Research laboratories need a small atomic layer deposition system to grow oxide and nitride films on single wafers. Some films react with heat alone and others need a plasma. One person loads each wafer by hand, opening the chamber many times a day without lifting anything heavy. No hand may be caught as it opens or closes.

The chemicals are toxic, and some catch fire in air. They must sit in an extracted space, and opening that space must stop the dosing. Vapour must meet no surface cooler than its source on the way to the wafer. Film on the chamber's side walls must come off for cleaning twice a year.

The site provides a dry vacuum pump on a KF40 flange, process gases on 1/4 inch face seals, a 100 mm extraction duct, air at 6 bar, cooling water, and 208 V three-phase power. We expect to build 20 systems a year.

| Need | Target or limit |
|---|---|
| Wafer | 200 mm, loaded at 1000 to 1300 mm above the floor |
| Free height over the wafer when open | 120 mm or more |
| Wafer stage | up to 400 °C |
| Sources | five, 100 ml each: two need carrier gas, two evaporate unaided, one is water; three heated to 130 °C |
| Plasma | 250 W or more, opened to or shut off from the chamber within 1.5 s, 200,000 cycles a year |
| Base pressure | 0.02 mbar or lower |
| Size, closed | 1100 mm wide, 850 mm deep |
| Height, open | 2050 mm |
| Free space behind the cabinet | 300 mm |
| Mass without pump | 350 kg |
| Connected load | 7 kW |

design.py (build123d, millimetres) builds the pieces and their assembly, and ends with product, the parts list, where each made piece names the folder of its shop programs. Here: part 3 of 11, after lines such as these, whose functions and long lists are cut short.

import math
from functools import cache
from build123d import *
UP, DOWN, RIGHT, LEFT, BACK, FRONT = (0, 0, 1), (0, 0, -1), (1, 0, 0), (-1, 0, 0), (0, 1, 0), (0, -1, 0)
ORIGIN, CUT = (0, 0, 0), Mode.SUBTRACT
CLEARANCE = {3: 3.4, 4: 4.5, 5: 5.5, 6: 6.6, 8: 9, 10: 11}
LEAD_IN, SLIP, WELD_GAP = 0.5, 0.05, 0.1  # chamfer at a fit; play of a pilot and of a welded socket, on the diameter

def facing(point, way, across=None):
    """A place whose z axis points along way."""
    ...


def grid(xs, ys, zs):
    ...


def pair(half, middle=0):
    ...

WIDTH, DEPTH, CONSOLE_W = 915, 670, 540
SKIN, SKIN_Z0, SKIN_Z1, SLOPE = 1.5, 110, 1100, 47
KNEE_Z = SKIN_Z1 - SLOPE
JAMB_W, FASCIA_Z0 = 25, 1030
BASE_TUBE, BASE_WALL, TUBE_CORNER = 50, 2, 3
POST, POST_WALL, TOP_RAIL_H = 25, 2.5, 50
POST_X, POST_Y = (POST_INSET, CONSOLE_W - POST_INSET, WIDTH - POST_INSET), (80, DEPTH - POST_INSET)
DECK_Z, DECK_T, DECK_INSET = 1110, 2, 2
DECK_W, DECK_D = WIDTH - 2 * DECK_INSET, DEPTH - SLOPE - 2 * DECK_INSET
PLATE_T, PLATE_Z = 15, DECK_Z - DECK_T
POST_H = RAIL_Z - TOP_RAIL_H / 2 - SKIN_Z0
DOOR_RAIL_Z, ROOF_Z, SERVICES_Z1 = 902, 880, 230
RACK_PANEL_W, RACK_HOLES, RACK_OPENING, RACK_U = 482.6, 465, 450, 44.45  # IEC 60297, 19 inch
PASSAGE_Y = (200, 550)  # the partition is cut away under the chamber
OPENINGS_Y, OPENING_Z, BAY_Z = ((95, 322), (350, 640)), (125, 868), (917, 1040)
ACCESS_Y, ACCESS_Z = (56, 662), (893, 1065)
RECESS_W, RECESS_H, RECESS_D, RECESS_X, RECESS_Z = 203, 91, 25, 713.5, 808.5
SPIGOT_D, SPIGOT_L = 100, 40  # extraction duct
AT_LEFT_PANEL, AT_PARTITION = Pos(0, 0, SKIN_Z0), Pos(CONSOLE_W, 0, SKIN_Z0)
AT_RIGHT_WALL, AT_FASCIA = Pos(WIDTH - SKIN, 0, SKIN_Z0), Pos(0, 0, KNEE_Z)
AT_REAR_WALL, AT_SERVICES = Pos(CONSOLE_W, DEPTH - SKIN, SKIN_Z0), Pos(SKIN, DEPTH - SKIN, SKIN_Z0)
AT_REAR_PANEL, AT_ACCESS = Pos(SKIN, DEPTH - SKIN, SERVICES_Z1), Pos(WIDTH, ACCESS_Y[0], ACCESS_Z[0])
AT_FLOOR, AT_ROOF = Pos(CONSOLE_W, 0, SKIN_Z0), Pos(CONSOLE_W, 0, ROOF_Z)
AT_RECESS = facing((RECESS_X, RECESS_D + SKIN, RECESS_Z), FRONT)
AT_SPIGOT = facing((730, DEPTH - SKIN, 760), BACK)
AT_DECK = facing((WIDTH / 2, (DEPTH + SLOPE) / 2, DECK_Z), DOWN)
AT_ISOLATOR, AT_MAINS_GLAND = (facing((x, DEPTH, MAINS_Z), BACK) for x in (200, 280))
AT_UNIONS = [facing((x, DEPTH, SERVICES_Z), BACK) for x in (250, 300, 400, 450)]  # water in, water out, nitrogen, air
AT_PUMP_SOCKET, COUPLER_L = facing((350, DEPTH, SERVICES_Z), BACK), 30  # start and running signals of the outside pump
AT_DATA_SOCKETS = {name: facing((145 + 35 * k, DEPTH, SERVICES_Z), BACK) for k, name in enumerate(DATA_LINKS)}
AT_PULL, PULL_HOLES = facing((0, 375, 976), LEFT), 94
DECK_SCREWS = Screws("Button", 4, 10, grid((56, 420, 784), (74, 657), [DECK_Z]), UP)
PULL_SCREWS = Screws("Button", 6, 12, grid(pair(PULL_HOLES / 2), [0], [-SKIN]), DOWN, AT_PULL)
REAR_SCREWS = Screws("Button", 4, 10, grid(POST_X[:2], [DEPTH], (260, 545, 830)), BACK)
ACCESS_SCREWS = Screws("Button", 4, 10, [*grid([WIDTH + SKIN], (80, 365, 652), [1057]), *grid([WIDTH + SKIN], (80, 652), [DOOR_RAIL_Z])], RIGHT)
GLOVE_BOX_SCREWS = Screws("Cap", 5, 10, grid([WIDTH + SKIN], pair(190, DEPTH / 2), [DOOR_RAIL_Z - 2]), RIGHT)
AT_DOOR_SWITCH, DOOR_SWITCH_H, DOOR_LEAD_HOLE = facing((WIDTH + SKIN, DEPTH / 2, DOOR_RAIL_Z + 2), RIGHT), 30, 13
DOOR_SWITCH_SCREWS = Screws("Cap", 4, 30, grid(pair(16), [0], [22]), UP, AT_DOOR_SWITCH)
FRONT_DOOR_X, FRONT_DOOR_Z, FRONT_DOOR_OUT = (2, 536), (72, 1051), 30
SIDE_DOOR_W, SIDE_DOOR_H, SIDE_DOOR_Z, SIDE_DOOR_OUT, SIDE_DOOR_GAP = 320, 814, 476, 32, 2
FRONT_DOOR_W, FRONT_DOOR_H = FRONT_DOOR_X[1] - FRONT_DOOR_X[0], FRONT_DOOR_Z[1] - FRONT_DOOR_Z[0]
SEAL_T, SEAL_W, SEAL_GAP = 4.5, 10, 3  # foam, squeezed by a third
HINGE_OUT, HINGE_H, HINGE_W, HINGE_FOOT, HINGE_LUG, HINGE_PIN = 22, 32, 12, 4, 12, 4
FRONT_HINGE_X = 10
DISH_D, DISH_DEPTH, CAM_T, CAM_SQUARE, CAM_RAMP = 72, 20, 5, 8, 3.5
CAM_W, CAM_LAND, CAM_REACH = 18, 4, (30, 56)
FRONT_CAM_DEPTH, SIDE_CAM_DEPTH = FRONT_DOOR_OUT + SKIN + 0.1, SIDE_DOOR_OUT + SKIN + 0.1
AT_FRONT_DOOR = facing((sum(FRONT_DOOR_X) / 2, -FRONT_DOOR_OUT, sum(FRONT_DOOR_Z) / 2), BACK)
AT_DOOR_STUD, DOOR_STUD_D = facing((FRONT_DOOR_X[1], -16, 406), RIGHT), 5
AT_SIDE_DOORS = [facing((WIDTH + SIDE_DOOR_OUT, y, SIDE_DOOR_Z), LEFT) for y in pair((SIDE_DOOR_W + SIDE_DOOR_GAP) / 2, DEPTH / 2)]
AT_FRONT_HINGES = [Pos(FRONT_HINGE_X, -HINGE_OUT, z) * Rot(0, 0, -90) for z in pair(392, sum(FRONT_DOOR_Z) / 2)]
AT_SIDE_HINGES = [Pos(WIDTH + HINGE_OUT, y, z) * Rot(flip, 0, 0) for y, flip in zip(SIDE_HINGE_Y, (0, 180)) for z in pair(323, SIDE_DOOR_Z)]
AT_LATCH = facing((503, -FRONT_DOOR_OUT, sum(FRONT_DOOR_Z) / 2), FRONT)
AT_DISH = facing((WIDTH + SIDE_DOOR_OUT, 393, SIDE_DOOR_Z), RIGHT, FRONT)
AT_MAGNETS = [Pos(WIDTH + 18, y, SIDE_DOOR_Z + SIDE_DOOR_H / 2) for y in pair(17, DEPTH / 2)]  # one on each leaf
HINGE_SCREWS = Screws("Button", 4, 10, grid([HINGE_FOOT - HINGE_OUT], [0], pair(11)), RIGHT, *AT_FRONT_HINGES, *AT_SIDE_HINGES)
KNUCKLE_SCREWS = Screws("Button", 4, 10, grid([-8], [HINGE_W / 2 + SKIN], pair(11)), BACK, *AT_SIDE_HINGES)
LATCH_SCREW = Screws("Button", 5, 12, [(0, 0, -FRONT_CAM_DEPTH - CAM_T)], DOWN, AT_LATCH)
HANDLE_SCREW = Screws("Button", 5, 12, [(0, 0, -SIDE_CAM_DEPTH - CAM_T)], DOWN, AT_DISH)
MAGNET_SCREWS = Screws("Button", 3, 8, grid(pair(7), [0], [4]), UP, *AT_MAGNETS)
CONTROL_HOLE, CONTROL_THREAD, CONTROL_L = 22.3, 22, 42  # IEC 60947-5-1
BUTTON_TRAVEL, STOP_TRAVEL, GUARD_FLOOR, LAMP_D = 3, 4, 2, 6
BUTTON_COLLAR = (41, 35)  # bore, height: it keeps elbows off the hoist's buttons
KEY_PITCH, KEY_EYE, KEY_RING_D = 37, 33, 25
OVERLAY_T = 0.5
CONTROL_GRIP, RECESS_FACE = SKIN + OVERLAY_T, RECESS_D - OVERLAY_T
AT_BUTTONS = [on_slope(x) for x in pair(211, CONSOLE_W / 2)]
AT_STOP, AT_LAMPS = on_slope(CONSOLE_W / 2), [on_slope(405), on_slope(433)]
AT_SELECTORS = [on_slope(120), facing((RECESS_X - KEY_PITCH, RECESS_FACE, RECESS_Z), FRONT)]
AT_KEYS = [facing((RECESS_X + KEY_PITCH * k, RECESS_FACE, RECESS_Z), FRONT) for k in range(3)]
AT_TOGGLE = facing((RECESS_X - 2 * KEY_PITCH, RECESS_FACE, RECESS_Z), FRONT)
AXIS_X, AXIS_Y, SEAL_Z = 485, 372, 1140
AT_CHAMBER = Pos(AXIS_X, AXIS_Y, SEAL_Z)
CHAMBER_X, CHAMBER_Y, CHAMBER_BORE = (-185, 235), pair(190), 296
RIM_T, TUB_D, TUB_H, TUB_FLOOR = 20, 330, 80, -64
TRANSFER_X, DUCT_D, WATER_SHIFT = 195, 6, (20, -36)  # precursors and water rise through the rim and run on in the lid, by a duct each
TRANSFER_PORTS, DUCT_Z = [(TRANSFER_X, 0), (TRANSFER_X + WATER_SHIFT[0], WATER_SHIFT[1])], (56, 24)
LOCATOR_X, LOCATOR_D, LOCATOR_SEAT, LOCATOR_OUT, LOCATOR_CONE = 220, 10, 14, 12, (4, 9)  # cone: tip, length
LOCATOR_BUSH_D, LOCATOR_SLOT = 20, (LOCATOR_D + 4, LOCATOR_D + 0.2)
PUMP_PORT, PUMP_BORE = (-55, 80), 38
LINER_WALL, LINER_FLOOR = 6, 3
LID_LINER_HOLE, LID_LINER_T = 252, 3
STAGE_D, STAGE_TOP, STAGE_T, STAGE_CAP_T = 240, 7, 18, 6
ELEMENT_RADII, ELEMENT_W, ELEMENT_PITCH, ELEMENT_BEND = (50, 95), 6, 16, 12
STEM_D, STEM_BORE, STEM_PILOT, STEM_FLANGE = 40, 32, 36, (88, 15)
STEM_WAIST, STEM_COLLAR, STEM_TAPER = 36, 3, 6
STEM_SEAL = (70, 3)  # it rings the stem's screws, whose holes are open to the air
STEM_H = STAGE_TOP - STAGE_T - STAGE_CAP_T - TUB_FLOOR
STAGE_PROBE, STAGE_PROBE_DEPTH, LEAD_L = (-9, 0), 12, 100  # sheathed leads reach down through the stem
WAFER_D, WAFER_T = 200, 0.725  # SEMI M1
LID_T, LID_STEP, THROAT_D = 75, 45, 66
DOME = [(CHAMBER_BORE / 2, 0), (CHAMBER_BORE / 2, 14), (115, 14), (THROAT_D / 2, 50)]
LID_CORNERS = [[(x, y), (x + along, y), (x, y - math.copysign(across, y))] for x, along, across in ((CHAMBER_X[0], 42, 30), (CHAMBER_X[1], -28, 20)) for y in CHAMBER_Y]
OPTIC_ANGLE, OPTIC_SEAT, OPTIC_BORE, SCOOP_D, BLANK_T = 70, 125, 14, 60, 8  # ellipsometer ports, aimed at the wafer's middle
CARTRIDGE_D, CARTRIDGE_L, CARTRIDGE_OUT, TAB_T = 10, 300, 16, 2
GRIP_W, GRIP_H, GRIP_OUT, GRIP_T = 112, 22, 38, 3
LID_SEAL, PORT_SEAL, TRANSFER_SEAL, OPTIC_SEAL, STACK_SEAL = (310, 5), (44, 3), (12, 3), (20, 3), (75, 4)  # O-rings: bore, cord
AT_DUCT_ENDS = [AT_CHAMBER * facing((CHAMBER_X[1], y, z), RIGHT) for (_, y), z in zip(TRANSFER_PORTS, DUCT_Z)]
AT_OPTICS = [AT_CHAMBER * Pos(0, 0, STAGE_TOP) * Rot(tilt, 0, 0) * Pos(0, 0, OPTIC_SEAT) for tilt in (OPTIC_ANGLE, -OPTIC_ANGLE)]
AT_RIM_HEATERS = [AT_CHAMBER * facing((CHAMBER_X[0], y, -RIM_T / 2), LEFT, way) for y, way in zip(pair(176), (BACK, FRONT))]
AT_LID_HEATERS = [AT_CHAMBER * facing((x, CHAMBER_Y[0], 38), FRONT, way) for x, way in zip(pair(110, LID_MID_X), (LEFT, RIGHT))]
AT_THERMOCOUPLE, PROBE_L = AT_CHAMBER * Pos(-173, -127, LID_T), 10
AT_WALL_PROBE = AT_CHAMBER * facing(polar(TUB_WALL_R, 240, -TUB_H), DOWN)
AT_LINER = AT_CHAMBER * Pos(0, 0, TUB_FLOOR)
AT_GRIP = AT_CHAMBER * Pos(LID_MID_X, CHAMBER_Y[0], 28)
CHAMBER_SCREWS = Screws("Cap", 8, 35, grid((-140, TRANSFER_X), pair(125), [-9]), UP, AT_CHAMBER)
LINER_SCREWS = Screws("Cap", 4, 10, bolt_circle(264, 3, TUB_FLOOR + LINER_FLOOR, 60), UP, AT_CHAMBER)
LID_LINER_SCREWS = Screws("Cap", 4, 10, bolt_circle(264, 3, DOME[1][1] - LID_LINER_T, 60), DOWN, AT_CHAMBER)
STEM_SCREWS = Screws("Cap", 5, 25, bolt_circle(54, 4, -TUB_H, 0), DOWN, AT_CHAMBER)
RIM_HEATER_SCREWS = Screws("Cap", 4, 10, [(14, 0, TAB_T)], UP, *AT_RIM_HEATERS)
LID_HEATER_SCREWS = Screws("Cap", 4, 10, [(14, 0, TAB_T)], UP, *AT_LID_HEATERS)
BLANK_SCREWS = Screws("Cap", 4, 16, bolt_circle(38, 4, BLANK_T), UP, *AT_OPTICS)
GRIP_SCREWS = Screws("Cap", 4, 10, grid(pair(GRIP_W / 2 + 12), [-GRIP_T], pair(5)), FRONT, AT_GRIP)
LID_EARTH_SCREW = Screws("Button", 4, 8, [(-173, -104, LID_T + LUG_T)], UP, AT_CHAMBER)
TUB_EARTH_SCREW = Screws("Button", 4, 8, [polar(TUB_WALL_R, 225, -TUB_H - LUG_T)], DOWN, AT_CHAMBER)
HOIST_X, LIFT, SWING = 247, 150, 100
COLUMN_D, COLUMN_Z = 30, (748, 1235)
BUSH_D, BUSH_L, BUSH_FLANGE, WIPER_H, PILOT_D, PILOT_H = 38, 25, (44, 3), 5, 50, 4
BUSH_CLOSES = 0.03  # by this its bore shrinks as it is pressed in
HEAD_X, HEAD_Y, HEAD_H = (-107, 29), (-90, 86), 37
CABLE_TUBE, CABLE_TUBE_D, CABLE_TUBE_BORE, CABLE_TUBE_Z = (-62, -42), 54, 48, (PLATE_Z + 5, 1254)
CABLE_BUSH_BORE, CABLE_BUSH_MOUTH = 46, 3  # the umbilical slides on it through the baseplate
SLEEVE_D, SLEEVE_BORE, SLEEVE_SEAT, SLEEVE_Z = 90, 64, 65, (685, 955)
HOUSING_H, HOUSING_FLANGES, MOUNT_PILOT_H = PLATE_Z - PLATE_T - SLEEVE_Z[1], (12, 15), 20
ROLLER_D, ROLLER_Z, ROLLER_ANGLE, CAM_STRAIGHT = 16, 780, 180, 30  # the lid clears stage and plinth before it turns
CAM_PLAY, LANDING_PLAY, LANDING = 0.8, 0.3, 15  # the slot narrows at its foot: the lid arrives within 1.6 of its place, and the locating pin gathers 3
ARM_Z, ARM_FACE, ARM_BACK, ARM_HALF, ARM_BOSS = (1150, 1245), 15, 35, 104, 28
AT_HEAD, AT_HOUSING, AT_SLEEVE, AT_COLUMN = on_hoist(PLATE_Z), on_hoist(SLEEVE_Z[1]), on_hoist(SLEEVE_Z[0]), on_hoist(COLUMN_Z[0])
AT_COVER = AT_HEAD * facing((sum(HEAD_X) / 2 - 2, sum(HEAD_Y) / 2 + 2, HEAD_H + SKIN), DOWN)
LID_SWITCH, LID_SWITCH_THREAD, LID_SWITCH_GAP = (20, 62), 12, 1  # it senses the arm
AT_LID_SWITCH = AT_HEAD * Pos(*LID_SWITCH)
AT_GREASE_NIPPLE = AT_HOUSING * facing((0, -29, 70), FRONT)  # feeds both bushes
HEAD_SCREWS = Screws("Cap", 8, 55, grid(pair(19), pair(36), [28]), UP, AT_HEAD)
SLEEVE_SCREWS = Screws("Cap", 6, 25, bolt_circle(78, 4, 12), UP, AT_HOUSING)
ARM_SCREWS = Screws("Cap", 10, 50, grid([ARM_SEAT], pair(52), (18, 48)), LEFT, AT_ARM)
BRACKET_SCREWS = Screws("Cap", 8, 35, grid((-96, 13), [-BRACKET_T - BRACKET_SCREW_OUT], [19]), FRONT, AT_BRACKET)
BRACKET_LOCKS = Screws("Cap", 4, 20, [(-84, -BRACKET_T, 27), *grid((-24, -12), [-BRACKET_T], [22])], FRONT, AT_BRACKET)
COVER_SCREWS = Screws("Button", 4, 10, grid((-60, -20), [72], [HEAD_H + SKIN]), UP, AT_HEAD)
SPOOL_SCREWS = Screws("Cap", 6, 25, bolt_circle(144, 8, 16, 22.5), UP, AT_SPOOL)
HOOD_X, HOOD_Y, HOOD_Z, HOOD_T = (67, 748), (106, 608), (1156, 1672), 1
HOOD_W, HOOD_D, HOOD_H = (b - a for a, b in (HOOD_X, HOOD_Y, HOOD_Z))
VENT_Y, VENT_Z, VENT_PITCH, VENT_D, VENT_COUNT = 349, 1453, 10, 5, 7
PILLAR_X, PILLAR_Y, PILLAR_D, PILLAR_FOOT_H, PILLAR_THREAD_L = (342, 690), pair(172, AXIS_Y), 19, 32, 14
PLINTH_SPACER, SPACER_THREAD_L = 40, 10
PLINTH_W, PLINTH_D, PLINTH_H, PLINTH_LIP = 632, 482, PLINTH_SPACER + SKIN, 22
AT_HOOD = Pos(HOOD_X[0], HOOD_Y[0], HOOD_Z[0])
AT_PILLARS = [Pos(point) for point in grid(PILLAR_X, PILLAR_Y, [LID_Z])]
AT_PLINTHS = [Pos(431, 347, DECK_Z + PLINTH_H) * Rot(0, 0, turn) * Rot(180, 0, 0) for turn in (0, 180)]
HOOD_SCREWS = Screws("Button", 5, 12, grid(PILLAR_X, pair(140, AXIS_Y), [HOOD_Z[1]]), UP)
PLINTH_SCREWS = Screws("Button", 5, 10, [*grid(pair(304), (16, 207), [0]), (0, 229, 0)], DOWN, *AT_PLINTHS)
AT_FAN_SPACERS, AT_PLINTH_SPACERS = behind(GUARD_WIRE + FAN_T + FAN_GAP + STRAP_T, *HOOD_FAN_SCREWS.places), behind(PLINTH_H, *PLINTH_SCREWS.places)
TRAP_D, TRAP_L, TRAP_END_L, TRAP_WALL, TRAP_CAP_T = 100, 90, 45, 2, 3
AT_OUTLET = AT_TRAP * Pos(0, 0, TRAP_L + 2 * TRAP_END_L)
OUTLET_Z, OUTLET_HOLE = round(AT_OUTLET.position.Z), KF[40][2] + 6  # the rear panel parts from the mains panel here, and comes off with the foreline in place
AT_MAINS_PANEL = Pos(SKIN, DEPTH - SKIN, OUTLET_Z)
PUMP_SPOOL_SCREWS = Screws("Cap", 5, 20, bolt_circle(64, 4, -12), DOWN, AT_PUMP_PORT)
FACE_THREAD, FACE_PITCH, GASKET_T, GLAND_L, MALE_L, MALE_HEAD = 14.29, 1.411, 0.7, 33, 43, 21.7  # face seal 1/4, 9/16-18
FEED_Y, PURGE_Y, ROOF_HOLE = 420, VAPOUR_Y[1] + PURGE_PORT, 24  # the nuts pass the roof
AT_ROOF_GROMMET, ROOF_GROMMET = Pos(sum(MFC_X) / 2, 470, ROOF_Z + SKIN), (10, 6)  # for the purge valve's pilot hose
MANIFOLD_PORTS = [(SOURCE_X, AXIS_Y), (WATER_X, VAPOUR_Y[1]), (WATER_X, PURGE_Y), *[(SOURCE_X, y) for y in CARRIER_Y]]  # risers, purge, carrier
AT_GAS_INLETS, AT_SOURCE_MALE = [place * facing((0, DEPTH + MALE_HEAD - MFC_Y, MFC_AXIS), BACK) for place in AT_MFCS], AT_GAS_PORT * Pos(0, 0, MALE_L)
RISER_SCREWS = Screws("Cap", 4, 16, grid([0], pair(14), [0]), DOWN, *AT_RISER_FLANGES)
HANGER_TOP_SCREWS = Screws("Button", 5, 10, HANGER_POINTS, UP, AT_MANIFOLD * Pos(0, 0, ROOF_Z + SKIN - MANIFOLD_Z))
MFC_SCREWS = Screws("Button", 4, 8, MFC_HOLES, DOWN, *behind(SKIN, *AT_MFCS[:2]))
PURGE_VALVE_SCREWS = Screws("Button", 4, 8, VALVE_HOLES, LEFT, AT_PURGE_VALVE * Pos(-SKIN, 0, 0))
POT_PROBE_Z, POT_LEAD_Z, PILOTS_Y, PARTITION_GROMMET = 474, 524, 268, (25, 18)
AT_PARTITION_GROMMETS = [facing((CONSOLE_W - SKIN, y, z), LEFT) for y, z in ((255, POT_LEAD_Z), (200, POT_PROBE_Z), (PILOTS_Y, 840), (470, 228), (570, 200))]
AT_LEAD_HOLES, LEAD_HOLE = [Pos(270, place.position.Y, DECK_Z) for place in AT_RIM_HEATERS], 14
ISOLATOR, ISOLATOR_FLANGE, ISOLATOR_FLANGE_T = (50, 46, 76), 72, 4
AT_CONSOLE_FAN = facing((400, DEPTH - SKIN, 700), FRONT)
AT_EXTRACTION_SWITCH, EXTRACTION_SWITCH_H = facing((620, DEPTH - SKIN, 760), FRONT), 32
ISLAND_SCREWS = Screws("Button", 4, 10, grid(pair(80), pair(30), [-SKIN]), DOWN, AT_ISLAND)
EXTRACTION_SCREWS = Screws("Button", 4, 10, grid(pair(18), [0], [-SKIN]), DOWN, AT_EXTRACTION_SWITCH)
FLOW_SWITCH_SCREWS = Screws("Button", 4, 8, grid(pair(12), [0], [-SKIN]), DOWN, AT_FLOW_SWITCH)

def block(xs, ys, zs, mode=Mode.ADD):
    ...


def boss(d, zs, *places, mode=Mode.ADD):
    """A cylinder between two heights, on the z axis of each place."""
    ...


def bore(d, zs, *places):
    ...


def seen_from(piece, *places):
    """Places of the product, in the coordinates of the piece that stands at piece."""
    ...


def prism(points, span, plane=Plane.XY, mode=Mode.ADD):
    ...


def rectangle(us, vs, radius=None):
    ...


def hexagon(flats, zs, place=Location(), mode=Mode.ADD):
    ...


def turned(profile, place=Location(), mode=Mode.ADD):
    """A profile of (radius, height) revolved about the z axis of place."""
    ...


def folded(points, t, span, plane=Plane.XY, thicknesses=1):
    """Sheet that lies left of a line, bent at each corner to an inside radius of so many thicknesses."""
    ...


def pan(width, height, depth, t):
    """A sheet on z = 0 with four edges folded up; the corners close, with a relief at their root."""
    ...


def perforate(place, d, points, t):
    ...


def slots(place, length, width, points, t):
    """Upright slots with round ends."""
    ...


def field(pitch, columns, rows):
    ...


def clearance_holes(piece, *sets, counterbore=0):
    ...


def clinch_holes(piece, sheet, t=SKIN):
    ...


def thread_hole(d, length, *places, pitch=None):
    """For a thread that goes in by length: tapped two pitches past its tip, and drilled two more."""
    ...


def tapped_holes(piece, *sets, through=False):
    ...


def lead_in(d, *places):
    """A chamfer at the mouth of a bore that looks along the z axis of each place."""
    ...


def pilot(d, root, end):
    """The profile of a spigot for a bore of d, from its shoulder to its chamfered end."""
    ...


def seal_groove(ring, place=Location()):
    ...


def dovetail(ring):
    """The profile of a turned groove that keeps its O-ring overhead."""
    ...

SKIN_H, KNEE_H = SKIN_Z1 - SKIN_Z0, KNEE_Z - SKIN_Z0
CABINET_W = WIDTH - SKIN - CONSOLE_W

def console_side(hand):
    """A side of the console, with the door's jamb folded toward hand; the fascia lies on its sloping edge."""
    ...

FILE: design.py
def make_partition():
    with BuildPart() as panel:
        console_side(-1)
        prism(rectangle(PASSAGE_Y, (ROOF_Z + 10 - SKIN_Z0, SKIN_H), 10), pair(SKIN), Plane.YZ, CUT)
        block(pair(SKIN), (SLOPE + 5, DEPTH), (POST_H, SKIN_H), CUT)
        bore(PARTITION_GROMMET[0], pair(SKIN), *seen_from(AT_PARTITION, *AT_PARTITION_GROMMETS))
        clearance_holes(AT_PARTITION, ISLAND_SCREWS)
        clinch_holes(AT_PARTITION, "Partition-1")
    return panel.part


def fascia_holes(piece):
    bore(CONTROL_HOLE, (-CONTROL_GRIP - 1, 0), *seen_from(piece, *AT_BUTTONS, AT_STOP, AT_SELECTORS[0]))
    bore(LAMP_D + 0.2, (-CONTROL_GRIP - 1, 0), *seen_from(piece, *AT_LAMPS))


def make_fascia():
    with BuildPart() as fascia:
        folded([(SLOPE, SLOPE), (0, 0), (0, FASCIA_Z0 - KNEE_Z)], SKIN, (0, CONSOLE_W), Plane.YZ)
        fascia_holes(AT_FASCIA)
    return fascia.part


def make_fascia_overlay():
    with BuildPart() as overlay:
        prism(rectangle(pair(CONSOLE_W / 2 - 6), pair(26), 2), (-OVERLAY_T, 0))
        fascia_holes(AT_STOP)
    return overlay.part


def make_cabinet_front():
    with BuildPart() as panel:
        folded([(SLOPE, SKIN_H), (0, KNEE_H), (0, 0)], SKIN, (0.5, CABINET_W), Plane.YZ)
        block(pair(RECESS_W / 2, RECESS_X - CONSOLE_W), (0, SKIN), pair(RECESS_H / 2, RECESS_Z - SKIN_Z0), CUT)
    return panel.part

def recess_holes(piece):
    bore(CONTROL_HOLE, (-CONTROL_GRIP, 0), *seen_from(piece, *AT_KEYS, AT_SELECTORS[1]))
    bore(12.2, (-CONTROL_GRIP, 0), *seen_from(piece, AT_TOGGLE))


def make_recess():
    with BuildPart() as recess:
        pan(RECESS_W + 2 * SKIN, RECESS_H + 2 * SKIN, RECESS_D, SKIN)
        recess_holes(AT_RECESS)
    return recess.part


def make_recess_overlay():
    with BuildPart() as overlay:
        prism(rectangle(pair(RECESS_W / 2 - 4), pair(RECESS_H / 2 - 7), 2), (-OVERLAY_T, 0))
        recess_holes(AT_KEYS[0])
    return overlay.part


def make_right_wall():
    with BuildPart() as wall:
        prism([(0, 0), (DEPTH, 0), (DEPTH, SKIN_H), (SLOPE, SKIN_H), (0, KNEE_H, 2 * SKIN)], (0, SKIN), Plane.YZ)
        bay = (OPENINGS_Y[0][0], OPENINGS_Y[1][1])
        for ys, zs in ((OPENINGS_Y[0], OPENING_Z), (OPENINGS_Y[1], OPENING_Z), (bay, BAY_Z)):
            prism(rectangle(ys, [z - SKIN_Z0 for z in zs], 5), (0, SKIN), Plane.YZ, CUT)
        bore(DOOR_LEAD_HOLE, (-2 * SKIN, 0), *seen_from(AT_RIGHT_WALL, AT_DOOR_SWITCH))
        clearance_holes(AT_RIGHT_WALL, ACCESS_SCREWS, GLOVE_BOX_SCREWS, DOOR_SWITCH_SCREWS, HINGE_SCREWS)
        clinch_holes(AT_RIGHT_WALL, "Right wall-1")
    return wall.part


def make_access_panel():
    with BuildPart() as panel:
        prism(rectangle((0, ACCESS_Y[1] - ACCESS_Y[0]), (0, ACCESS_Z[1] - ACCESS_Z[0]), 2), (0, SKIN), Plane.YZ)
        bore(DOOR_LEAD_HOLE, (-2 * SKIN, 0), *seen_from(AT_ACCESS, AT_DOOR_SWITCH))
        clearance_holes(AT_ACCESS, ACCESS_SCREWS, GLOVE_BOX_SCREWS, DOOR_SWITCH_SCREWS)
    return panel.part


def make_rear_wall():
    with BuildPart() as wall:
        block((0, CABINET_W), (0, SKIN), (0, SKIN_H))
        bore(SPIGOT_D, pair(SKIN), *seen_from(AT_REAR_WALL, AT_SPIGOT))
        bore(6.5, (-MALE_L, 0), *seen_from(AT_REAR_WALL, *AT_GAS_INLETS))
        bore(6, pair(SKIN), *seen_from(AT_REAR_WALL, AT_EXTRACTION_SWITCH))  # the switch compares with the room
        clearance_holes(AT_REAR_WALL, EXTRACTION_SCREWS)
        perforate(facing((CABINET_W / 2, 0, 80), BACK), 10, field(20, 10, 3), SKIN)  # air for the extraction
    return wall.part


def make_rear_panel():
    with BuildPart() as panel:
        block((0.5, CONSOLE_W - 2 * SKIN - 0.5), (0, SKIN), (0.5, OUTLET_Z - SERVICES_Z1 - 0.5))
        bore(OUTLET_HOLE, (-TRAP_END_L, 0), *seen_from(AT_REAR_PANEL, AT_OUTLET))
        slots(facing((200, 0, 85), BACK), 50, 5, [(x, y) for x, _ in field(12, 22, 1) for y in pair(30)], SKIN)  # the fan draws air in here, past the rack units
        perforate(*seen_from(AT_REAR_PANEL, AT_CONSOLE_FAN), 8, [hole for hole in field(10, 11, 11) if math.hypot(*hole) < 54], SKIN)
        clearance_holes(AT_REAR_PANEL, REAR_SCREWS)
        clinch_holes(AT_REAR_PANEL, "Rear panel-1")
    return panel.part


def make_mains_panel():
    with BuildPart() as panel:
        block((0, CONSOLE_W - 2 * SKIN), (0, SKIN), (0, SKIN_Z1 - OUTLET_Z))
        bore(OUTLET_HOLE, (-TRAP_END_L, 0), *seen_from(AT_MAINS_PANEL, AT_OUTLET))
        bore(25.3, pair(SKIN), *seen_from(AT_MAINS_PANEL, AT_MAINS_GLAND))
        prism(rectangle(pair(ISOLATOR[0] / 2 + 0.3), pair(ISOLATOR[1] / 2 + 0.3), 3), pair(SKIN), Plane(*seen_from(AT_MAINS_PANEL, AT_ISOLATOR)), CUT)
        clinch_holes(AT_MAINS_PANEL, "Mains panel-1")
    return panel.part


def make_services_panel():
    with BuildPart() as panel:
        block((0, CONSOLE_W - 2 * SKIN), (0, SKIN), (0, SERVICES_Z1 - SKIN_Z0))
        bore(12.2, pair(SKIN), *seen_from(AT_SERVICES, *AT_UNIONS, AT_PUMP_SOCKET))
        bore(CONTROL_HOLE, pair(SKIN), *seen_from(AT_SERVICES, *AT_DATA_SOCKETS.values()))
        clearance_holes(AT_SERVICES, FLOW_SWITCH_SCREWS)
    return panel.part


def make_console_floor():
    with BuildPart() as floor:
        prism(rectangle(pair(RACK_OPENING / 2 - 0.5), pair((DEPTH - BASE_TUBE) / 2), 3), (0, SKIN))
    return floor.part


def cabinet_plate():
    block((0, CABINET_W), (SKIN, DEPTH - SKIN), (0, SKIN))
    for y in POST_Y:
        block((CABINET_W - POST - 0.3, CABINET_W), pair(POST / 2 + 0.3, y), (0, SKIN), CUT)


def make_cabinet_floor():
    with BuildPart() as floor:
        cabinet_plate()
        clinch_holes(AT_FLOOR, "Cabinet floor-1")
    return floor.part


def make_cabinet_roof():
    with BuildPart() as roof:
        cabinet_plate()
        bore(ROOF_HOLE, (0, SKIN), *[(x - CONSOLE_W, y) for x, y in MANIFOLD_PORTS])
        bore(ROOF_GROMMET[0], (-SKIN, 0), *seen_from(AT_ROOF, AT_ROOF_GROMMET))
        clearance_holes(AT_ROOF, MFC_SCREWS, PURGE_VALVE_SCREWS, HANGER_TOP_SCREWS)
    return roof.part


def make_deck():
    with BuildPart() as deck:
        pan(DECK_W, DECK_D, DECK_Z - SKIN_Z1, DECK_T)
        chamber, hoist = seen_from(AT_DECK, Pos(AXIS_X, AXIS_Y, PLATE_Z), AT_HEAD)
        prism(rectangle((CHAMBER_X[0] + 10, CHAMBER_X[1] - 5), pair(CHAMBER_Y[1] - 10), 10), (0, DECK_T), Plane(chamber), CUT)
        prism(rectangle((HEAD_X[0] - 1, HEAD_X[1] + 1), (HEAD_Y[0] - 1, HEAD_Y[1] + 1), 1), (0, DECK_T), Plane(hoist), CUT)
        bore(LEAD_HOLE + 4, (-DECK_T, 0), *seen_from(AT_DECK, *AT_LEAD_HOLES))
        bore(CLEARANCE[PLINTH_SCREWS.d], (-DECK_T, 0), *seen_from(AT_DECK, *AT_PLINTH_SPACERS))
        clearance_holes(AT_DECK, DECK_SCREWS)
    return deck.part


@cache
def make_plinth_half():
    with BuildPart() as plinth:
        pan(PLINTH_W, PLINTH_D, PLINTH_H, SKIN)
        prism(rectangle(pair(PLINTH_W / 2 - PLINTH_LIP), pair(PLINTH_D / 2 - PLINTH_LIP), 3), (0, SKIN), mode=CUT)
        block(pair(PLINTH_W), (-PLINTH_D, 0.25), (0, PLINTH_H), CUT)
        clearance_holes(AT_PLINTHS[0], PLINTH_SCREWS)
    return plinth.part


@cache
def make_plinth_spacer():
    with BuildPart() as spacer:
        hexagon(8, (0, PLINTH_SPACER))
        boss(PLINTH_SCREWS.d, (-SPACER_THREAD_L, 0))
        bore(PLINTH_SCREWS.d, (PLINTH_SPACER - SPACER_THREAD_L, PLINTH_SPACER))
    return spacer.part


def make_hood_wrap():
    with BuildPart() as hood:
        back, top = HOOD_D - HOOD_T, HOOD_H - HOOD_T
        folded([(0, back), (0, 0), (HOOD_W, 0), (HOOD_W, back)], HOOD_T, (0, top))
        fillet(hood.edges().filter_by(Axis.X).group_by(Axis.Y)[-1].group_by(Axis.Z)[-1], HOOD_T)
        perforate(facing((HOOD_W, VENT_Y - HOOD_Y[0], VENT_Z - HOOD_Z[0]), RIGHT), VENT_D, field(VENT_PITCH, VENT_COUNT, VENT_COUNT), HOOD_T)
    return hood.part


def make_hood_top():
    with BuildPart() as top:
        folded([(HOOD_D, 0), (HOOD_D, HOOD_H), (0, HOOD_H)], HOOD_T, (0, HOOD_W), Plane.YZ)
        perforate(facing((HOOD_W / 2, HOOD_D, HOOD_H - 70), BACK), VENT_D, field(VENT_PITCH, 2 * VENT_COUNT, VENT_COUNT), HOOD_T)  # warm air leaves here
        clearance_holes(AT_HOOD, HOOD_SCREWS)
    return top.part


def make_pull_handle():
    with BuildPart() as handle:
        prism([(-58, 0), (-52, 38, 8), (52, 38, 8), (58, 0), (38, 0), (36, 27, 4), (-36, 27, 4), (-38, 0)], pair(11), Plane.XZ)
        tapped_holes(AT_PULL, PULL_SCREWS)
    return handle.part


# ================================================================ doors
def make_front_door():
    with BuildPart() as door:
        pan(FRONT_DOOR_W, FRONT_DOOR_H, FRONT_DOOR_OUT - SEAL_GAP, SKIN)
        for hinge in seen_from(AT_FRONT_DOOR, *AT_FRONT_HINGES):  # the root of each notch stops the open door
            prism(rectangle((-HINGE_OUT, FRONT_DOOR_OUT - HINGE_OUT - 2 * SKIN), (-FRONT_HINGE_X, 0)), (-HINGE_H / 2 - 10, HINGE_H / 2 + 1), Plane(hinge), CUT)
        bore(CONTROL_HOLE, pair(SKIN), *seen_from(AT_FRONT_DOOR, AT_LATCH))
        bore(DOOR_STUD_D, pair(SKIN), *seen_from(AT_FRONT_DOOR, AT_DOOR_STUD))
    return door.part


def make_door_stud():
    with BuildPart() as pin:
        boss(DOOR_STUD_D, (-8, 0))
        boss(6.5, (0, 0.2))
    return pin.part


def side_door(place):
    pan(SIDE_DOOR_W, SIDE_DOOR_H, SIDE_DOOR_OUT - SEAL_GAP, SKIN)
    clearance_holes(place, KNUCKLE_SCREWS)
    tapped_holes(place, MAGNET_SCREWS)


def make_side_door_front():
    with BuildPart() as door:
        side_door(AT_SIDE_DOORS[0])
    return door.part


def make_side_door_rear():
    with BuildPart() as door:
        side_door(AT_SIDE_DOORS[1])
        bore(DISH_D + 0.4, pair(SKIN), *seen_from(AT_SIDE_DOORS[1], AT_DISH))
    return door.part


def make_door_lip():  # the rear leaf shuts over it
    with BuildPart() as lip:
        block((-SKIN, 0), pair(10), pair(SIDE_DOOR_H / 2 - 2 * SEAL_W))
    return lip.part


def seal_frame(width, height):
    prism(rectangle(pair(width / 2), pair(height / 2), 1), (0, SEAL_T))
    prism(rectangle(pair(width / 2 - SEAL_W), pair(height / 2 - SEAL_W), 1), (0, SEAL_T), mode=CUT)


def make_front_seal():
    with BuildPart() as seal:
        seal_frame(FRONT_DOOR_W, FRONT_DOOR_H)
        block((-FRONT_DOOR_W, 2 * FRONT_HINGE_X - FRONT_DOOR_W / 2), pair(FRONT_DOOR_H), (0, SEAL_T), CUT)  # open on the hinges' side
    return seal.part


def make_side_seal():
    with BuildPart() as seal:
        seal_frame(2 * SIDE_DOOR_W + SIDE_DOOR_GAP, SIDE_DOOR_H)
    return seal.part


@cache
def make_hinge_base():
    with BuildPart() as base:
        block((-HINGE_OUT, HINGE_FOOT - HINGE_OUT), pair(HINGE_W / 2), pair(HINGE_H / 2))
        block((-HINGE_OUT, 0), pair(3.95), pair(HINGE_LUG / 2))
        boss(7.9, pair(HINGE_LUG / 2))
        bore(HINGE_PIN, pair(HINGE_LUG / 2))
        clearance_holes(AT_FRONT_HINGES[0], HINGE_SCREWS)
    return base.part


@cache
def make_hinge_knuckle():
    with BuildPart() as knuckle:
        half = HINGE_W / 2
        prism([(-14, half), (-14, -half, 1), (half, -half, 5), (half, half)], pair(HINGE_H / 2))
        block((-14, half), (-half, 4), pair(HINGE_LUG / 2 + 0.1), CUT)
        bore(HINGE_PIN + 0.1, pair(HINGE_H / 2))
        tapped_holes(AT_SIDE_HINGES[0], KNUCKLE_SCREWS)
    return knuckle.part


@cache
def make_hinge_eye():
    with BuildPart() as eye:
        reach = FRONT_DOOR_OUT - HINGE_OUT - SKIN
        prism([(reach, -4.5), (reach, 4.5), (-4.5, 4.5, 3), (-4.5, -4.5, 3)], (0, 10))
        bore(HINGE_PIN + 0.2, (0, 10))
    return eye.part


def make_latch_body():
    with BuildPart() as body:
        end = 0.1 - FRONT_CAM_DEPTH
        turned([(6.05, end), (CONTROL_THREAD / 2, end), (CONTROL_THREAD / 2, 0), (14, 0), (13, 4), (6.05, 4)])
    return body.part


def latch_spindle(top, depth, place, screw):
    boss(12, (-depth, top))
    block(pair(CAM_SQUARE / 2), pair(CAM_SQUARE / 2), (0.2 - depth - CAM_T, -depth))
    tapped_holes(place, screw)


def make_latch_knob():
    with BuildPart() as knob:
        turned([(0, 4.1), (13, 4.1), (12, 13, 2), (0, 13)])
        prism([(-13, 8), (13, 8), (17, 17, 3), (12, 26, 4), (-12, 26, 4), (-17, 17, 3)], pair(3.5), Plane.YZ)
        latch_spindle(5, FRONT_CAM_DEPTH, AT_LATCH, LATCH_SCREW)
    return knob.part


def cam_blank(reach):
    with BuildPart() as blank:
        prism(rectangle((-CAM_W / 2, reach), pair(CAM_W / 2), 6), (-CAM_T, 0))
        block(pair(CAM_SQUARE / 2 + 0.05), pair(CAM_SQUARE / 2 + 0.05), (-CAM_T, 0), CUT)
    return blank.part


def cam_tongue(reach):
    blank = cam_blank(reach)
    with BuildPart() as cam:
        add(blank)
        for side in (-0.5, 0.5):  # ramps that draw the door onto its seal
            prism([(side * CAM_LAND, 0), (side * CAM_W, 0), (side * CAM_W, -CAM_RAMP)], (-CAM_W, reach), Plane.YZ, CUT)
    return cam.part


def make_handle_dish():
    with BuildPart() as dish:
        r, end = DISH_D / 2, 0.1 - SIDE_CAM_DEPTH
        turned([(6.05, end), (10, end), (10, -DISH_DEPTH), (r, -DISH_DEPTH), (r, 0), (r + 7, 0), (r + 6, 3, 1.5), (r - 4, 3, 1.5), (r - 4, 2 - DISH_DEPTH), (6.05, 2 - DISH_DEPTH)])
    return dish.part


def make_handle_bar():
    with BuildPart() as bar:
        prism(rectangle(pair(8), pair(DISH_D / 2 - 6), 3), (2.1 - DISH_DEPTH, 4))
        latch_spindle(0, SIDE_CAM_DEPTH, AT_DISH, HANDLE_SCREW)
    return bar.part


def make_door_switch():
    with BuildPart() as switch:
        prism(rectangle(pair(25), pair(8), 2), (0, DOOR_SWITCH_H))
        clearance_holes(AT_DOOR_SWITCH, DOOR_SWITCH_SCREWS, counterbore=10)
    return switch.part


def make_door_magnet():
    with BuildPart() as magnet:
        prism(rectangle(pair(13), pair(12), 2), (0, 4))
        clearance_holes(AT_MAGNETS[0], MAGNET_SCREWS)
    return magnet.part


# ================================================================ controls
def control_body(bezel, seat=0):
    """The threaded barrel and contact block of a 22 mm control, under its bezel."""
    turned([(0, -CONTROL_L), (10, -CONTROL_L), (10, -14), (CONTROL_THREAD / 2, -14), (CONTROL_THREAD / 2, seat), *bezel])


@cache
def make_button_body():
    with BuildPart() as body:
        control_body([(20, GUARD_FLOOR), (19, 6, 1.5), (14, 8), (12.1, 8), (12.1, 3), (5.05, 3), (5.05, -12), (0, -12)], GUARD_FLOOR)
    return body.part


@cache
def make_button_cap():
    with BuildPart() as cap:
        turned([(0, -8), (5, -8), (5, 3 + BUTTON_TRAVEL), (12, 3 + BUTTON_TRAVEL), (12, 9, 1), (0, 9.5)])
    return cap.part


@cache
def make_button_collar():  # clamped under the button's bezel
    with BuildPart() as collar:
        inside, height = BUTTON_COLLAR[0] / 2, BUTTON_COLLAR[1]
        turned([(CONTROL_HOLE / 2, 0), (inside + 2.5, 0), (inside + 2.5, height, 1), (inside, height, 1), (inside, GUARD_FLOOR), (CONTROL_HOLE / 2, GUARD_FLOOR)])
    return collar.part


@cache
def make_selector_body():
    with BuildPart() as body:
        control_body([(15, 0), (14.5, 11, 1.5), (10.05, 11), (10.05, 2), (0, 2)])
    return body.part


def make_selector_knob(lever):
    with BuildPart() as knob:
        boss(20, (2, 13))
        prism([(-11, 13), (lever, 13), (lever, 22, 3), (-11, 25, 3)], pair(3.5), Plane.XZ)
    return knob.part


def key_bow(z0):
    prism([(-8, z0), (8, z0), (12, z0 + 6, 3), (12, z0 + 23, 4), (-12, z0 + 23, 4), (-12, z0 + 6, 3)], pair(2), Plane.YZ)


@cache
def make_key():
    with BuildPart() as key:
        boss(20, (2, 12))
        block(pair(1), pair(4), (12, 15))
        key_bow(14)
        bore(4, pair(2), facing((0, 1, KEY_EYE), RIGHT))
    return key.part


@cache
def make_spare_key():
    with BuildPart() as key:
        key_bow(-7)
        prism([(-4, -7), (4, -7), (4, -26), (0, -30), (-4, -26)], pair(1), Plane.YZ)
        bore(4, pair(2), facing((0, 8, 0), RIGHT))
    return key.part


def make_stop_body():
    with BuildPart() as body:
        control_body([(15, GUARD_FLOOR), (15, 11), (8.05, 11), (8.05, 0), (0, 0)], GUARD_FLOOR)
    return body.part


def make_stop_head():
    with BuildPart() as head:
        turned([(0, STOP_TRAVEL), (8, STOP_TRAVEL), (8, 16), (19, 16), (19, 23, 3), (0, 25)])
    return head.part


def make_stop_guard():
    with BuildPart() as guard:
        turned([(CONTROL_HOLE / 2, 0), (28, 0, 3), (31, 25), (28.5, 25), (26, GUARD_FLOOR), (CONTROL_HOLE / 2, GUARD_FLOOR)])
        prism([(-17, 26), (-13, 10, 5), (13, 10, 5), (17, 26)], pair(35), Plane.XZ, CUT)
    return guard.part


@cache
def make_lamp():
    with BuildPart() as lamp:
        turned([(0, -16), (LAMP_D / 2, -16), (LAMP_D / 2, 0), (4, 0), (4, 1.5), (2.5, 1.5), (2.5, 4.5, 2), (0, 4.5)])
    return lamp.part


def make_toggle_switch():
    with BuildPart() as switch:
        turned([(0, -28), (5.5, -28), (5.5, -10), (6, -10), (6, 8), (3, 8), (4, 21, 2), (0, 21)])
        hexagon(16, (0, 3))
    return switch.part


# ================================================================ chamber
def make_lower_chamber():
    with BuildPart() as chamber:
        block(CHAMBER_X, CHAMBER_Y, (-RIM_T, 0))
        boss(TUB_D, (-TUB_H, -RIM_T))
        bore(CHAMBER_BORE, (TUB_FLOOR, 0))
        bore(STEM_PILOT, (-TUB_H, 0))
        seal_groove(STEM_SEAL, Pos(0, 0, TUB_FLOOR))
        bore(PUMP_BORE, (-TUB_H, 0), PUMP_PORT)
        bore(DUCT_D, (-RIM_T, 0), *TRANSFER_PORTS)
        bore(LOCATOR_BUSH_D, (-LOCATOR_SEAT, 0), (LOCATOR_X, 0))
        bore(CARTRIDGE_D, (-CARTRIDGE_L - 3, 0), *seen_from(AT_CHAMBER, *AT_RIM_HEATERS))
        clearance_holes(AT_CHAMBER, CHAMBER_SCREWS, counterbore=9)
        clearance_holes(AT_CHAMBER, STEM_SCREWS)
        thread_hole(6, PROBE_L, *seen_from(AT_CHAMBER, AT_WALL_PROBE))
        tapped_holes(AT_CHAMBER, LINER_SCREWS, RIM_HEATER_SCREWS, PUMP_SPOOL_SCREWS, RISER_SCREWS, TUB_EARTH_SCREW)
    return chamber.part


def liner_profile():
    r, hole, top = CHAMBER_BORE / 2 - 0.5, STAGE_D / 2 + 3, -TUB_FLOOR
    return [(r - 1, 0), (r, 1), (r, top)], [(hole, 0), (hole, LINER_FLOOR), (r - LINER_WALL - 1, LINER_FLOOR), (r - LINER_WALL, LINER_FLOOR + 1), (r - LINER_WALL, top)]


def make_inner_chamber():  # lifts out over the stage for blasting
    with BuildPart() as liner:
        outside, inside = liner_profile()
        turned(outside + inside[::-1])
        clearance_holes(AT_LINER, LINER_SCREWS)
    return liner.part


def element_track():
    """Two rings in series, with both ends at the middle."""
    (inner, outer), y = ELEMENT_RADII, ELEMENT_PITCH / 2
    near, far = (math.sqrt(radius ** 2 - y ** 2) for radius in ELEMENT_RADII)
    with BuildSketch() as track:
        with BuildLine() as line:
            ThreePointArc((-far, y), (outer, 0), (-far, -y))
            for side in (-1, 1):
                Line((0, side * y), (near, side * y))
                ThreePointArc((near, side * y), (0, side * inner), (-near, side * y))
                Line((-near, side * y), (-far, side * y))
            fillet(line.vertices().filter_by(lambda corner: abs(corner.X) > 1), ELEMENT_BEND)
            offset(amount=ELEMENT_W / 2)
        make_face()
    return track.sketch


def make_stage_plate():
    with BuildPart() as plate:
        boss(STAGE_D, (0, STAGE_T))
        chamfer(plate.edges().sort_by(Axis.Z)[-1], 1)
        extrude(element_track(), ELEMENT_W, dir=UP, mode=CUT)
        thread_hole(4, STAGE_PROBE_DEPTH, facing(STAGE_PROBE, DOWN))
    return plate.part


def make_stage_element():
    with BuildPart() as element:
        extrude(element_track(), ELEMENT_W, dir=UP)
        boss(5, (-LEAD_L, 0), *grid([0], pair(ELEMENT_PITCH / 2), [0]))
    return element.part


def make_stage_thermocouple():
    with BuildPart() as probe:
        boss(4, (0, STAGE_PROBE_DEPTH))
        boss(6, (-LEAD_L, 0))
        hexagon(7, (-LEAD_L, 8 - LEAD_L))
    return probe.part


def make_stage_stem():
    with BuildPart() as stem:
        inside, (flange, flange_t), top = STEM_BORE / 2, STEM_FLANGE, STEM_H + PILOT_H
        turned([(inside, -PILOT_H), *pilot(STEM_PILOT, 0, -PILOT_H)[::-1], (flange / 2, 0), (flange / 2, flange_t), (STEM_WAIST / 2, flange_t, 2),
                (STEM_WAIST / 2, STEM_H - STEM_COLLAR - STEM_TAPER, 2), (STEM_D / 2, STEM_H - STEM_COLLAR), (STEM_D / 2, STEM_H), *pilot(STEM_PILOT, STEM_H, top), (inside, top)])
        tapped_holes(AT_LINER, STEM_SCREWS)
    return stem.part


def make_wafer():
    with BuildPart() as wafer:
        boss(WAFER_D, (0, WAFER_T))
        prism([(0, 1 - WAFER_D / 2), (-2, -1 - WAFER_D / 2), (2, -1 - WAFER_D / 2)], (0, WAFER_T), mode=CUT)
    return wafer.part


@cache
def make_cartridge_heater():
    with BuildPart() as heater:
        boss(CARTRIDGE_D - 0.05, (-CARTRIDGE_L, CARTRIDGE_OUT))
        prism(rectangle((-8, 20), pair(8), 6), (0, TAB_T))
        clearance_holes(AT_LID_HEATERS[0], LID_HEATER_SCREWS)
    return heater.part


def make_thermocouple():
    with BuildPart() as probe:
        boss(6, (-PROBE_L, 0))
        hexagon(10, (0, 5))
        boss(5, (5, 18))
    return probe.part

def make_lid():
    with BuildPart() as lid:
        block(CHAMBER_X, CHAMBER_Y, (0, LID_T))
        for corner in LID_CORNERS:
            prism(corner, (LID_STEP, LID_T), mode=CUT)
        turned([(0, 0), *DOME, (THROAT_D / 2, LID_T), (0, LID_T)], mode=CUT)
        turned(dovetail(LID_SEAL), mode=CUT)
        seal_groove(STACK_SEAL, Pos(0, 0, LID_T))
        for port, height in zip(TRANSFER_PORTS, DUCT_Z):
            turned(dovetail(TRANSFER_SEAL), Pos(*port), CUT)
            bore(DUCT_D - 1, (0, height), port)
        bore(DUCT_D, (-CHAMBER_X[1], 0), *seen_from(AT_CHAMBER, *AT_DUCT_ENDS))
        bore(LOCATOR_D, (0, LOCATOR_SEAT), (LOCATOR_X, 0))
        optics = seen_from(AT_CHAMBER, *AT_OPTICS)
        for port in optics:
            bore(SCOOP_D, (0, OPTIC_SEAT), port)
            prism(rectangle(pair(SCOOP_D / 2), sorted((0, -math.copysign(SCOOP_D, port.position.Y)))), (0, OPTIC_SEAT), Plane(port), CUT)
        bore(OPTIC_BORE, (-OPTIC_SEAT, 0), *optics)
        bore(CARTRIDGE_D, (-CARTRIDGE_L - 3, 0), *seen_from(AT_CHAMBER, *AT_LID_HEATERS))
        thread_hole(6, PROBE_L, *seen_from(AT_CHAMBER, AT_THERMOCOUPLE))
        thread_hole(8, PILLAR_THREAD_L, *seen_from(AT_CHAMBER, *AT_PILLARS))  # they take eye bolts while the lid is handled
        tapped_holes(AT_CHAMBER, LID_HEATER_SCREWS, BLANK_SCREWS, GRIP_SCREWS, ARM_SCREWS, SPOOL_SCREWS, LID_EARTH_SCREW, LID_LINER_SCREWS)
    return lid.part


def make_lid_liner():  # covers the lid's side wall, and comes off downward for blasting
    with BuildPart() as liner:
        r, hole, top = CHAMBER_BORE / 2 - 0.5, LID_LINER_HOLE / 2, DOME[1][1]
        turned([(r - LID_LINER_T, 0.5), (r, 0.5), (r, top - 1), (r - 1, top), (hole, top), (hole, top - LID_LINER_T), (r - LID_LINER_T, top - LID_LINER_T)])
        clearance_holes(AT_CHAMBER, LID_LINER_SCREWS)
    return liner.part


def make_locating_pin():
    r, tight, (tip, cone) = LOCATOR_D / 2, (LOCATOR_D + 0.03) / 2, LOCATOR_CONE
    with BuildPart() as pin:
        turned([(0, -LOCATOR_OUT), (tip / 2, -LOCATOR_OUT), (tight, cone - LOCATOR_OUT), (tight, LOCATOR_SEAT - 2), (r - LEAD_IN, LOCATOR_SEAT - 1), (0, LOCATOR_SEAT - 1)])
    return pin.part


def make_locating_bush():
    with BuildPart() as bush:
        boss(LOCATOR_BUSH_D + 0.05, (-LOCATOR_SEAT, 0))
        chamfer(bush.edges().sort_by(Axis.Z)[0], LEAD_IN)
        with BuildSketch():
            SlotOverall(*LOCATOR_SLOT)
        extrude(amount=-LOCATOR_SEAT, mode=CUT)
    return bush.part


@cache
def make_port_blank():
    with BuildPart() as blank:
        turned([(0, 0), (25, 0), (25, BLANK_T, 0.5), (12, BLANK_T), (12, BLANK_T + 6, 1), (0, BLANK_T + 6)])
        seal_groove(OPTIC_SEAL, facing(ORIGIN, DOWN))
        clearance_holes(AT_OPTICS[0], BLANK_SCREWS)
    return blank.part


def make_lid_grip():
    with BuildPart() as grip:
        x, foot = GRIP_W / 2 - GRIP_T, GRIP_W / 2 + 20
        folded([(foot, 0), (x, 0), (x, GRIP_T - GRIP_OUT), (-x, GRIP_T - GRIP_OUT), (-x, 0), (-foot, 0)], GRIP_T, pair(GRIP_H / 2))
        clearance_holes(AT_GRIP, GRIP_SCREWS)
    return grip.part


# ================================================================ hoist
def make_hoist_head():
    with BuildPart() as head:
        block(HEAD_X, HEAD_Y, (0, HEAD_H))
        bore(BUSH_D, (0, HEAD_H))
        bore(PILOT_D, (0, PILOT_H + BUSH_FLANGE[1]))
        bore(8, (0, LID_SWITCH_THREAD), LID_SWITCH)
        bore(CLEARANCE[8], (LID_SWITCH_THREAD, HEAD_H), LID_SWITCH)
        bore(CABLE_TUBE_BORE, (0, HEAD_H), CABLE_TUBE)
        bore(CABLE_TUBE_D, (CABLE_TUBE_Z[0] - PLATE_Z, HEAD_H), CABLE_TUBE)
        clearance_holes(AT_HEAD, HEAD_SCREWS, counterbore=9)
        tapped_holes(AT_HEAD, BRACKET_SCREWS, BRACKET_LOCKS, COVER_SCREWS)
    return head.part


def make_hoist_cover():
    with BuildPart() as cover:
        width, depth, skirt = HEAD_X[1] - HEAD_X[0] + 4, HEAD_Y[1] - HEAD_Y[0] + 4, HEAD_H + SKIN - DECK_T - 0.5
        folded([(-width / 2, skirt), (-width / 2, 0), (width / 2, 0)], SKIN, pair(depth / 2), Plane.XZ)
        head, = seen_from(AT_COVER, AT_HEAD)
        bore(COLUMN_D + 3, (0, 2 * HEAD_H), head)
        bore(CABLE_TUBE_D + 1, (0, 2 * HEAD_H), head * Pos(*CABLE_TUBE))
        prism(rectangle((-6, 12), pair(6), 5), (0, 2 * HEAD_H), Plane(*seen_from(AT_COVER, AT_LID_SWITCH)), CUT)
        clearance_holes(AT_COVER, COVER_SCREWS)
    return cover.part


def make_edge_ring():
    with BuildPart() as ring:
        r, seat, inside = CABLE_TUBE_D / 2, CABLE_TUBE_BORE / 2 + 0.1, CABLE_TUBE_BORE / 2 - 1.5
        turned([(inside, -8), (seat, -8), (seat, 0), (r, 0), (r, 3, 1.5), (inside, 3, 2)])
    return ring.part


def make_cable_bush():  # it is shut in between the hoist's head and the flange of the bush housing
    with BuildPart() as bush:
        r, inside, top = CABLE_TUBE_D / 2 + 0.05, CABLE_BUSH_BORE / 2, PLATE_T - 0.2
        turned([(inside, 0, CABLE_BUSH_MOUTH), (r - LEAD_IN, 0), (r, LEAD_IN), (r, top - LEAD_IN), (r - LEAD_IN, top), (inside, top, 1)])
    return bush.part


def make_lid_switch():
    with BuildPart() as switch:
        boss(8, (-20, ARM_Z[0] - PLATE_Z - LID_SWITCH_GAP))
    return switch.part


def make_bush_housing():
    with BuildPart() as housing:
        (lower, upper), inside, end, seat = HOUSING_FLANGES, COLUMN_D / 2 + 1, HOUSING_H + PLATE_T + PILOT_H - 1, BUSH_L + 1 - PILOT_H
        turned([(BUSH_D / 2, -PILOT_H), *pilot(SLEEVE_SEAT, 0, -PILOT_H)[::-1], (46, 0), (46, lower), (30, lower, 2), (30, HOUSING_H - upper, 2), (50, HOUSING_H - upper),
                (50, HOUSING_H), *pilot(PILOT_D, HOUSING_H, end), (inside, end), (inside, seat), (BUSH_D / 2, seat)])
        lead_in(BUSH_D, facing((0, 0, -PILOT_H), DOWN))
        bore(12, (0, 2), *seen_from(AT_HOUSING, AT_GREASE_NIPPLE))
        bore(6, (-15, 0), *seen_from(AT_HOUSING, AT_GREASE_NIPPLE))
        clearance_holes(AT_HOUSING, SLEEVE_SCREWS)
        tapped_holes(AT_HOUSING, HEAD_SCREWS, through=True)
    return housing.part


@cache
def make_column_bush():
    with BuildPart() as bush:
        boss(BUSH_FLANGE[0], (-BUSH_FLANGE[1], 0))
        boss(BUSH_D + 0.05, (0, BUSH_L))
        bore(COLUMN_D + BUSH_CLOSES, (-BUSH_FLANGE[1], BUSH_L))
        rims = bush.edges().filter_by(GeomType.CIRCLE).group_by(Axis.Z)
        chamfer(rims[0] + rims[-1], LEAD_IN)
    return bush.part


def make_grease_nipple():
    with BuildPart() as nipple:
        turned([(0, -5.5), (3, -5.5), (3, 4), (2.4, 6), (3.25, 7.5), (2.2, 10), (0, 10)])
        hexagon(7, (0, 3))
    return nipple.part


def cam_section(lift):
    """The slot across the roller at this lift: straight, then a harmonic turn."""
    run = LIFT - CAM_STRAIGHT
    phase = math.pi * min(max(lift - CAM_STRAIGHT, 0), run) / run
    turn, rate = SWING * (1 - math.cos(phase)) / 2, math.radians(SWING) * math.pi * math.sin(phase) / (2 * run)
    half, inner, outer = (ROLLER_D + (CAM_PLAY if lift > LANDING else LANDING_PLAY)) / 2, SLEEVE_BORE / 2 - 3, SLEEVE_D / 2 + 1
    corners = []
    for radius, side in ((inner, -1), (outer, -1), (outer, 1), (inner, 1)):
        lean = math.atan(radius * rate)
        corners.append(Vector(radius, side * half * math.cos(lean), ROLLER_Z - SLEEVE_Z[0] + lift - side * half * math.sin(lean)).rotate(Axis.Z, ROLLER_ANGLE + turn))
    return Wire.make_polygon(corners)
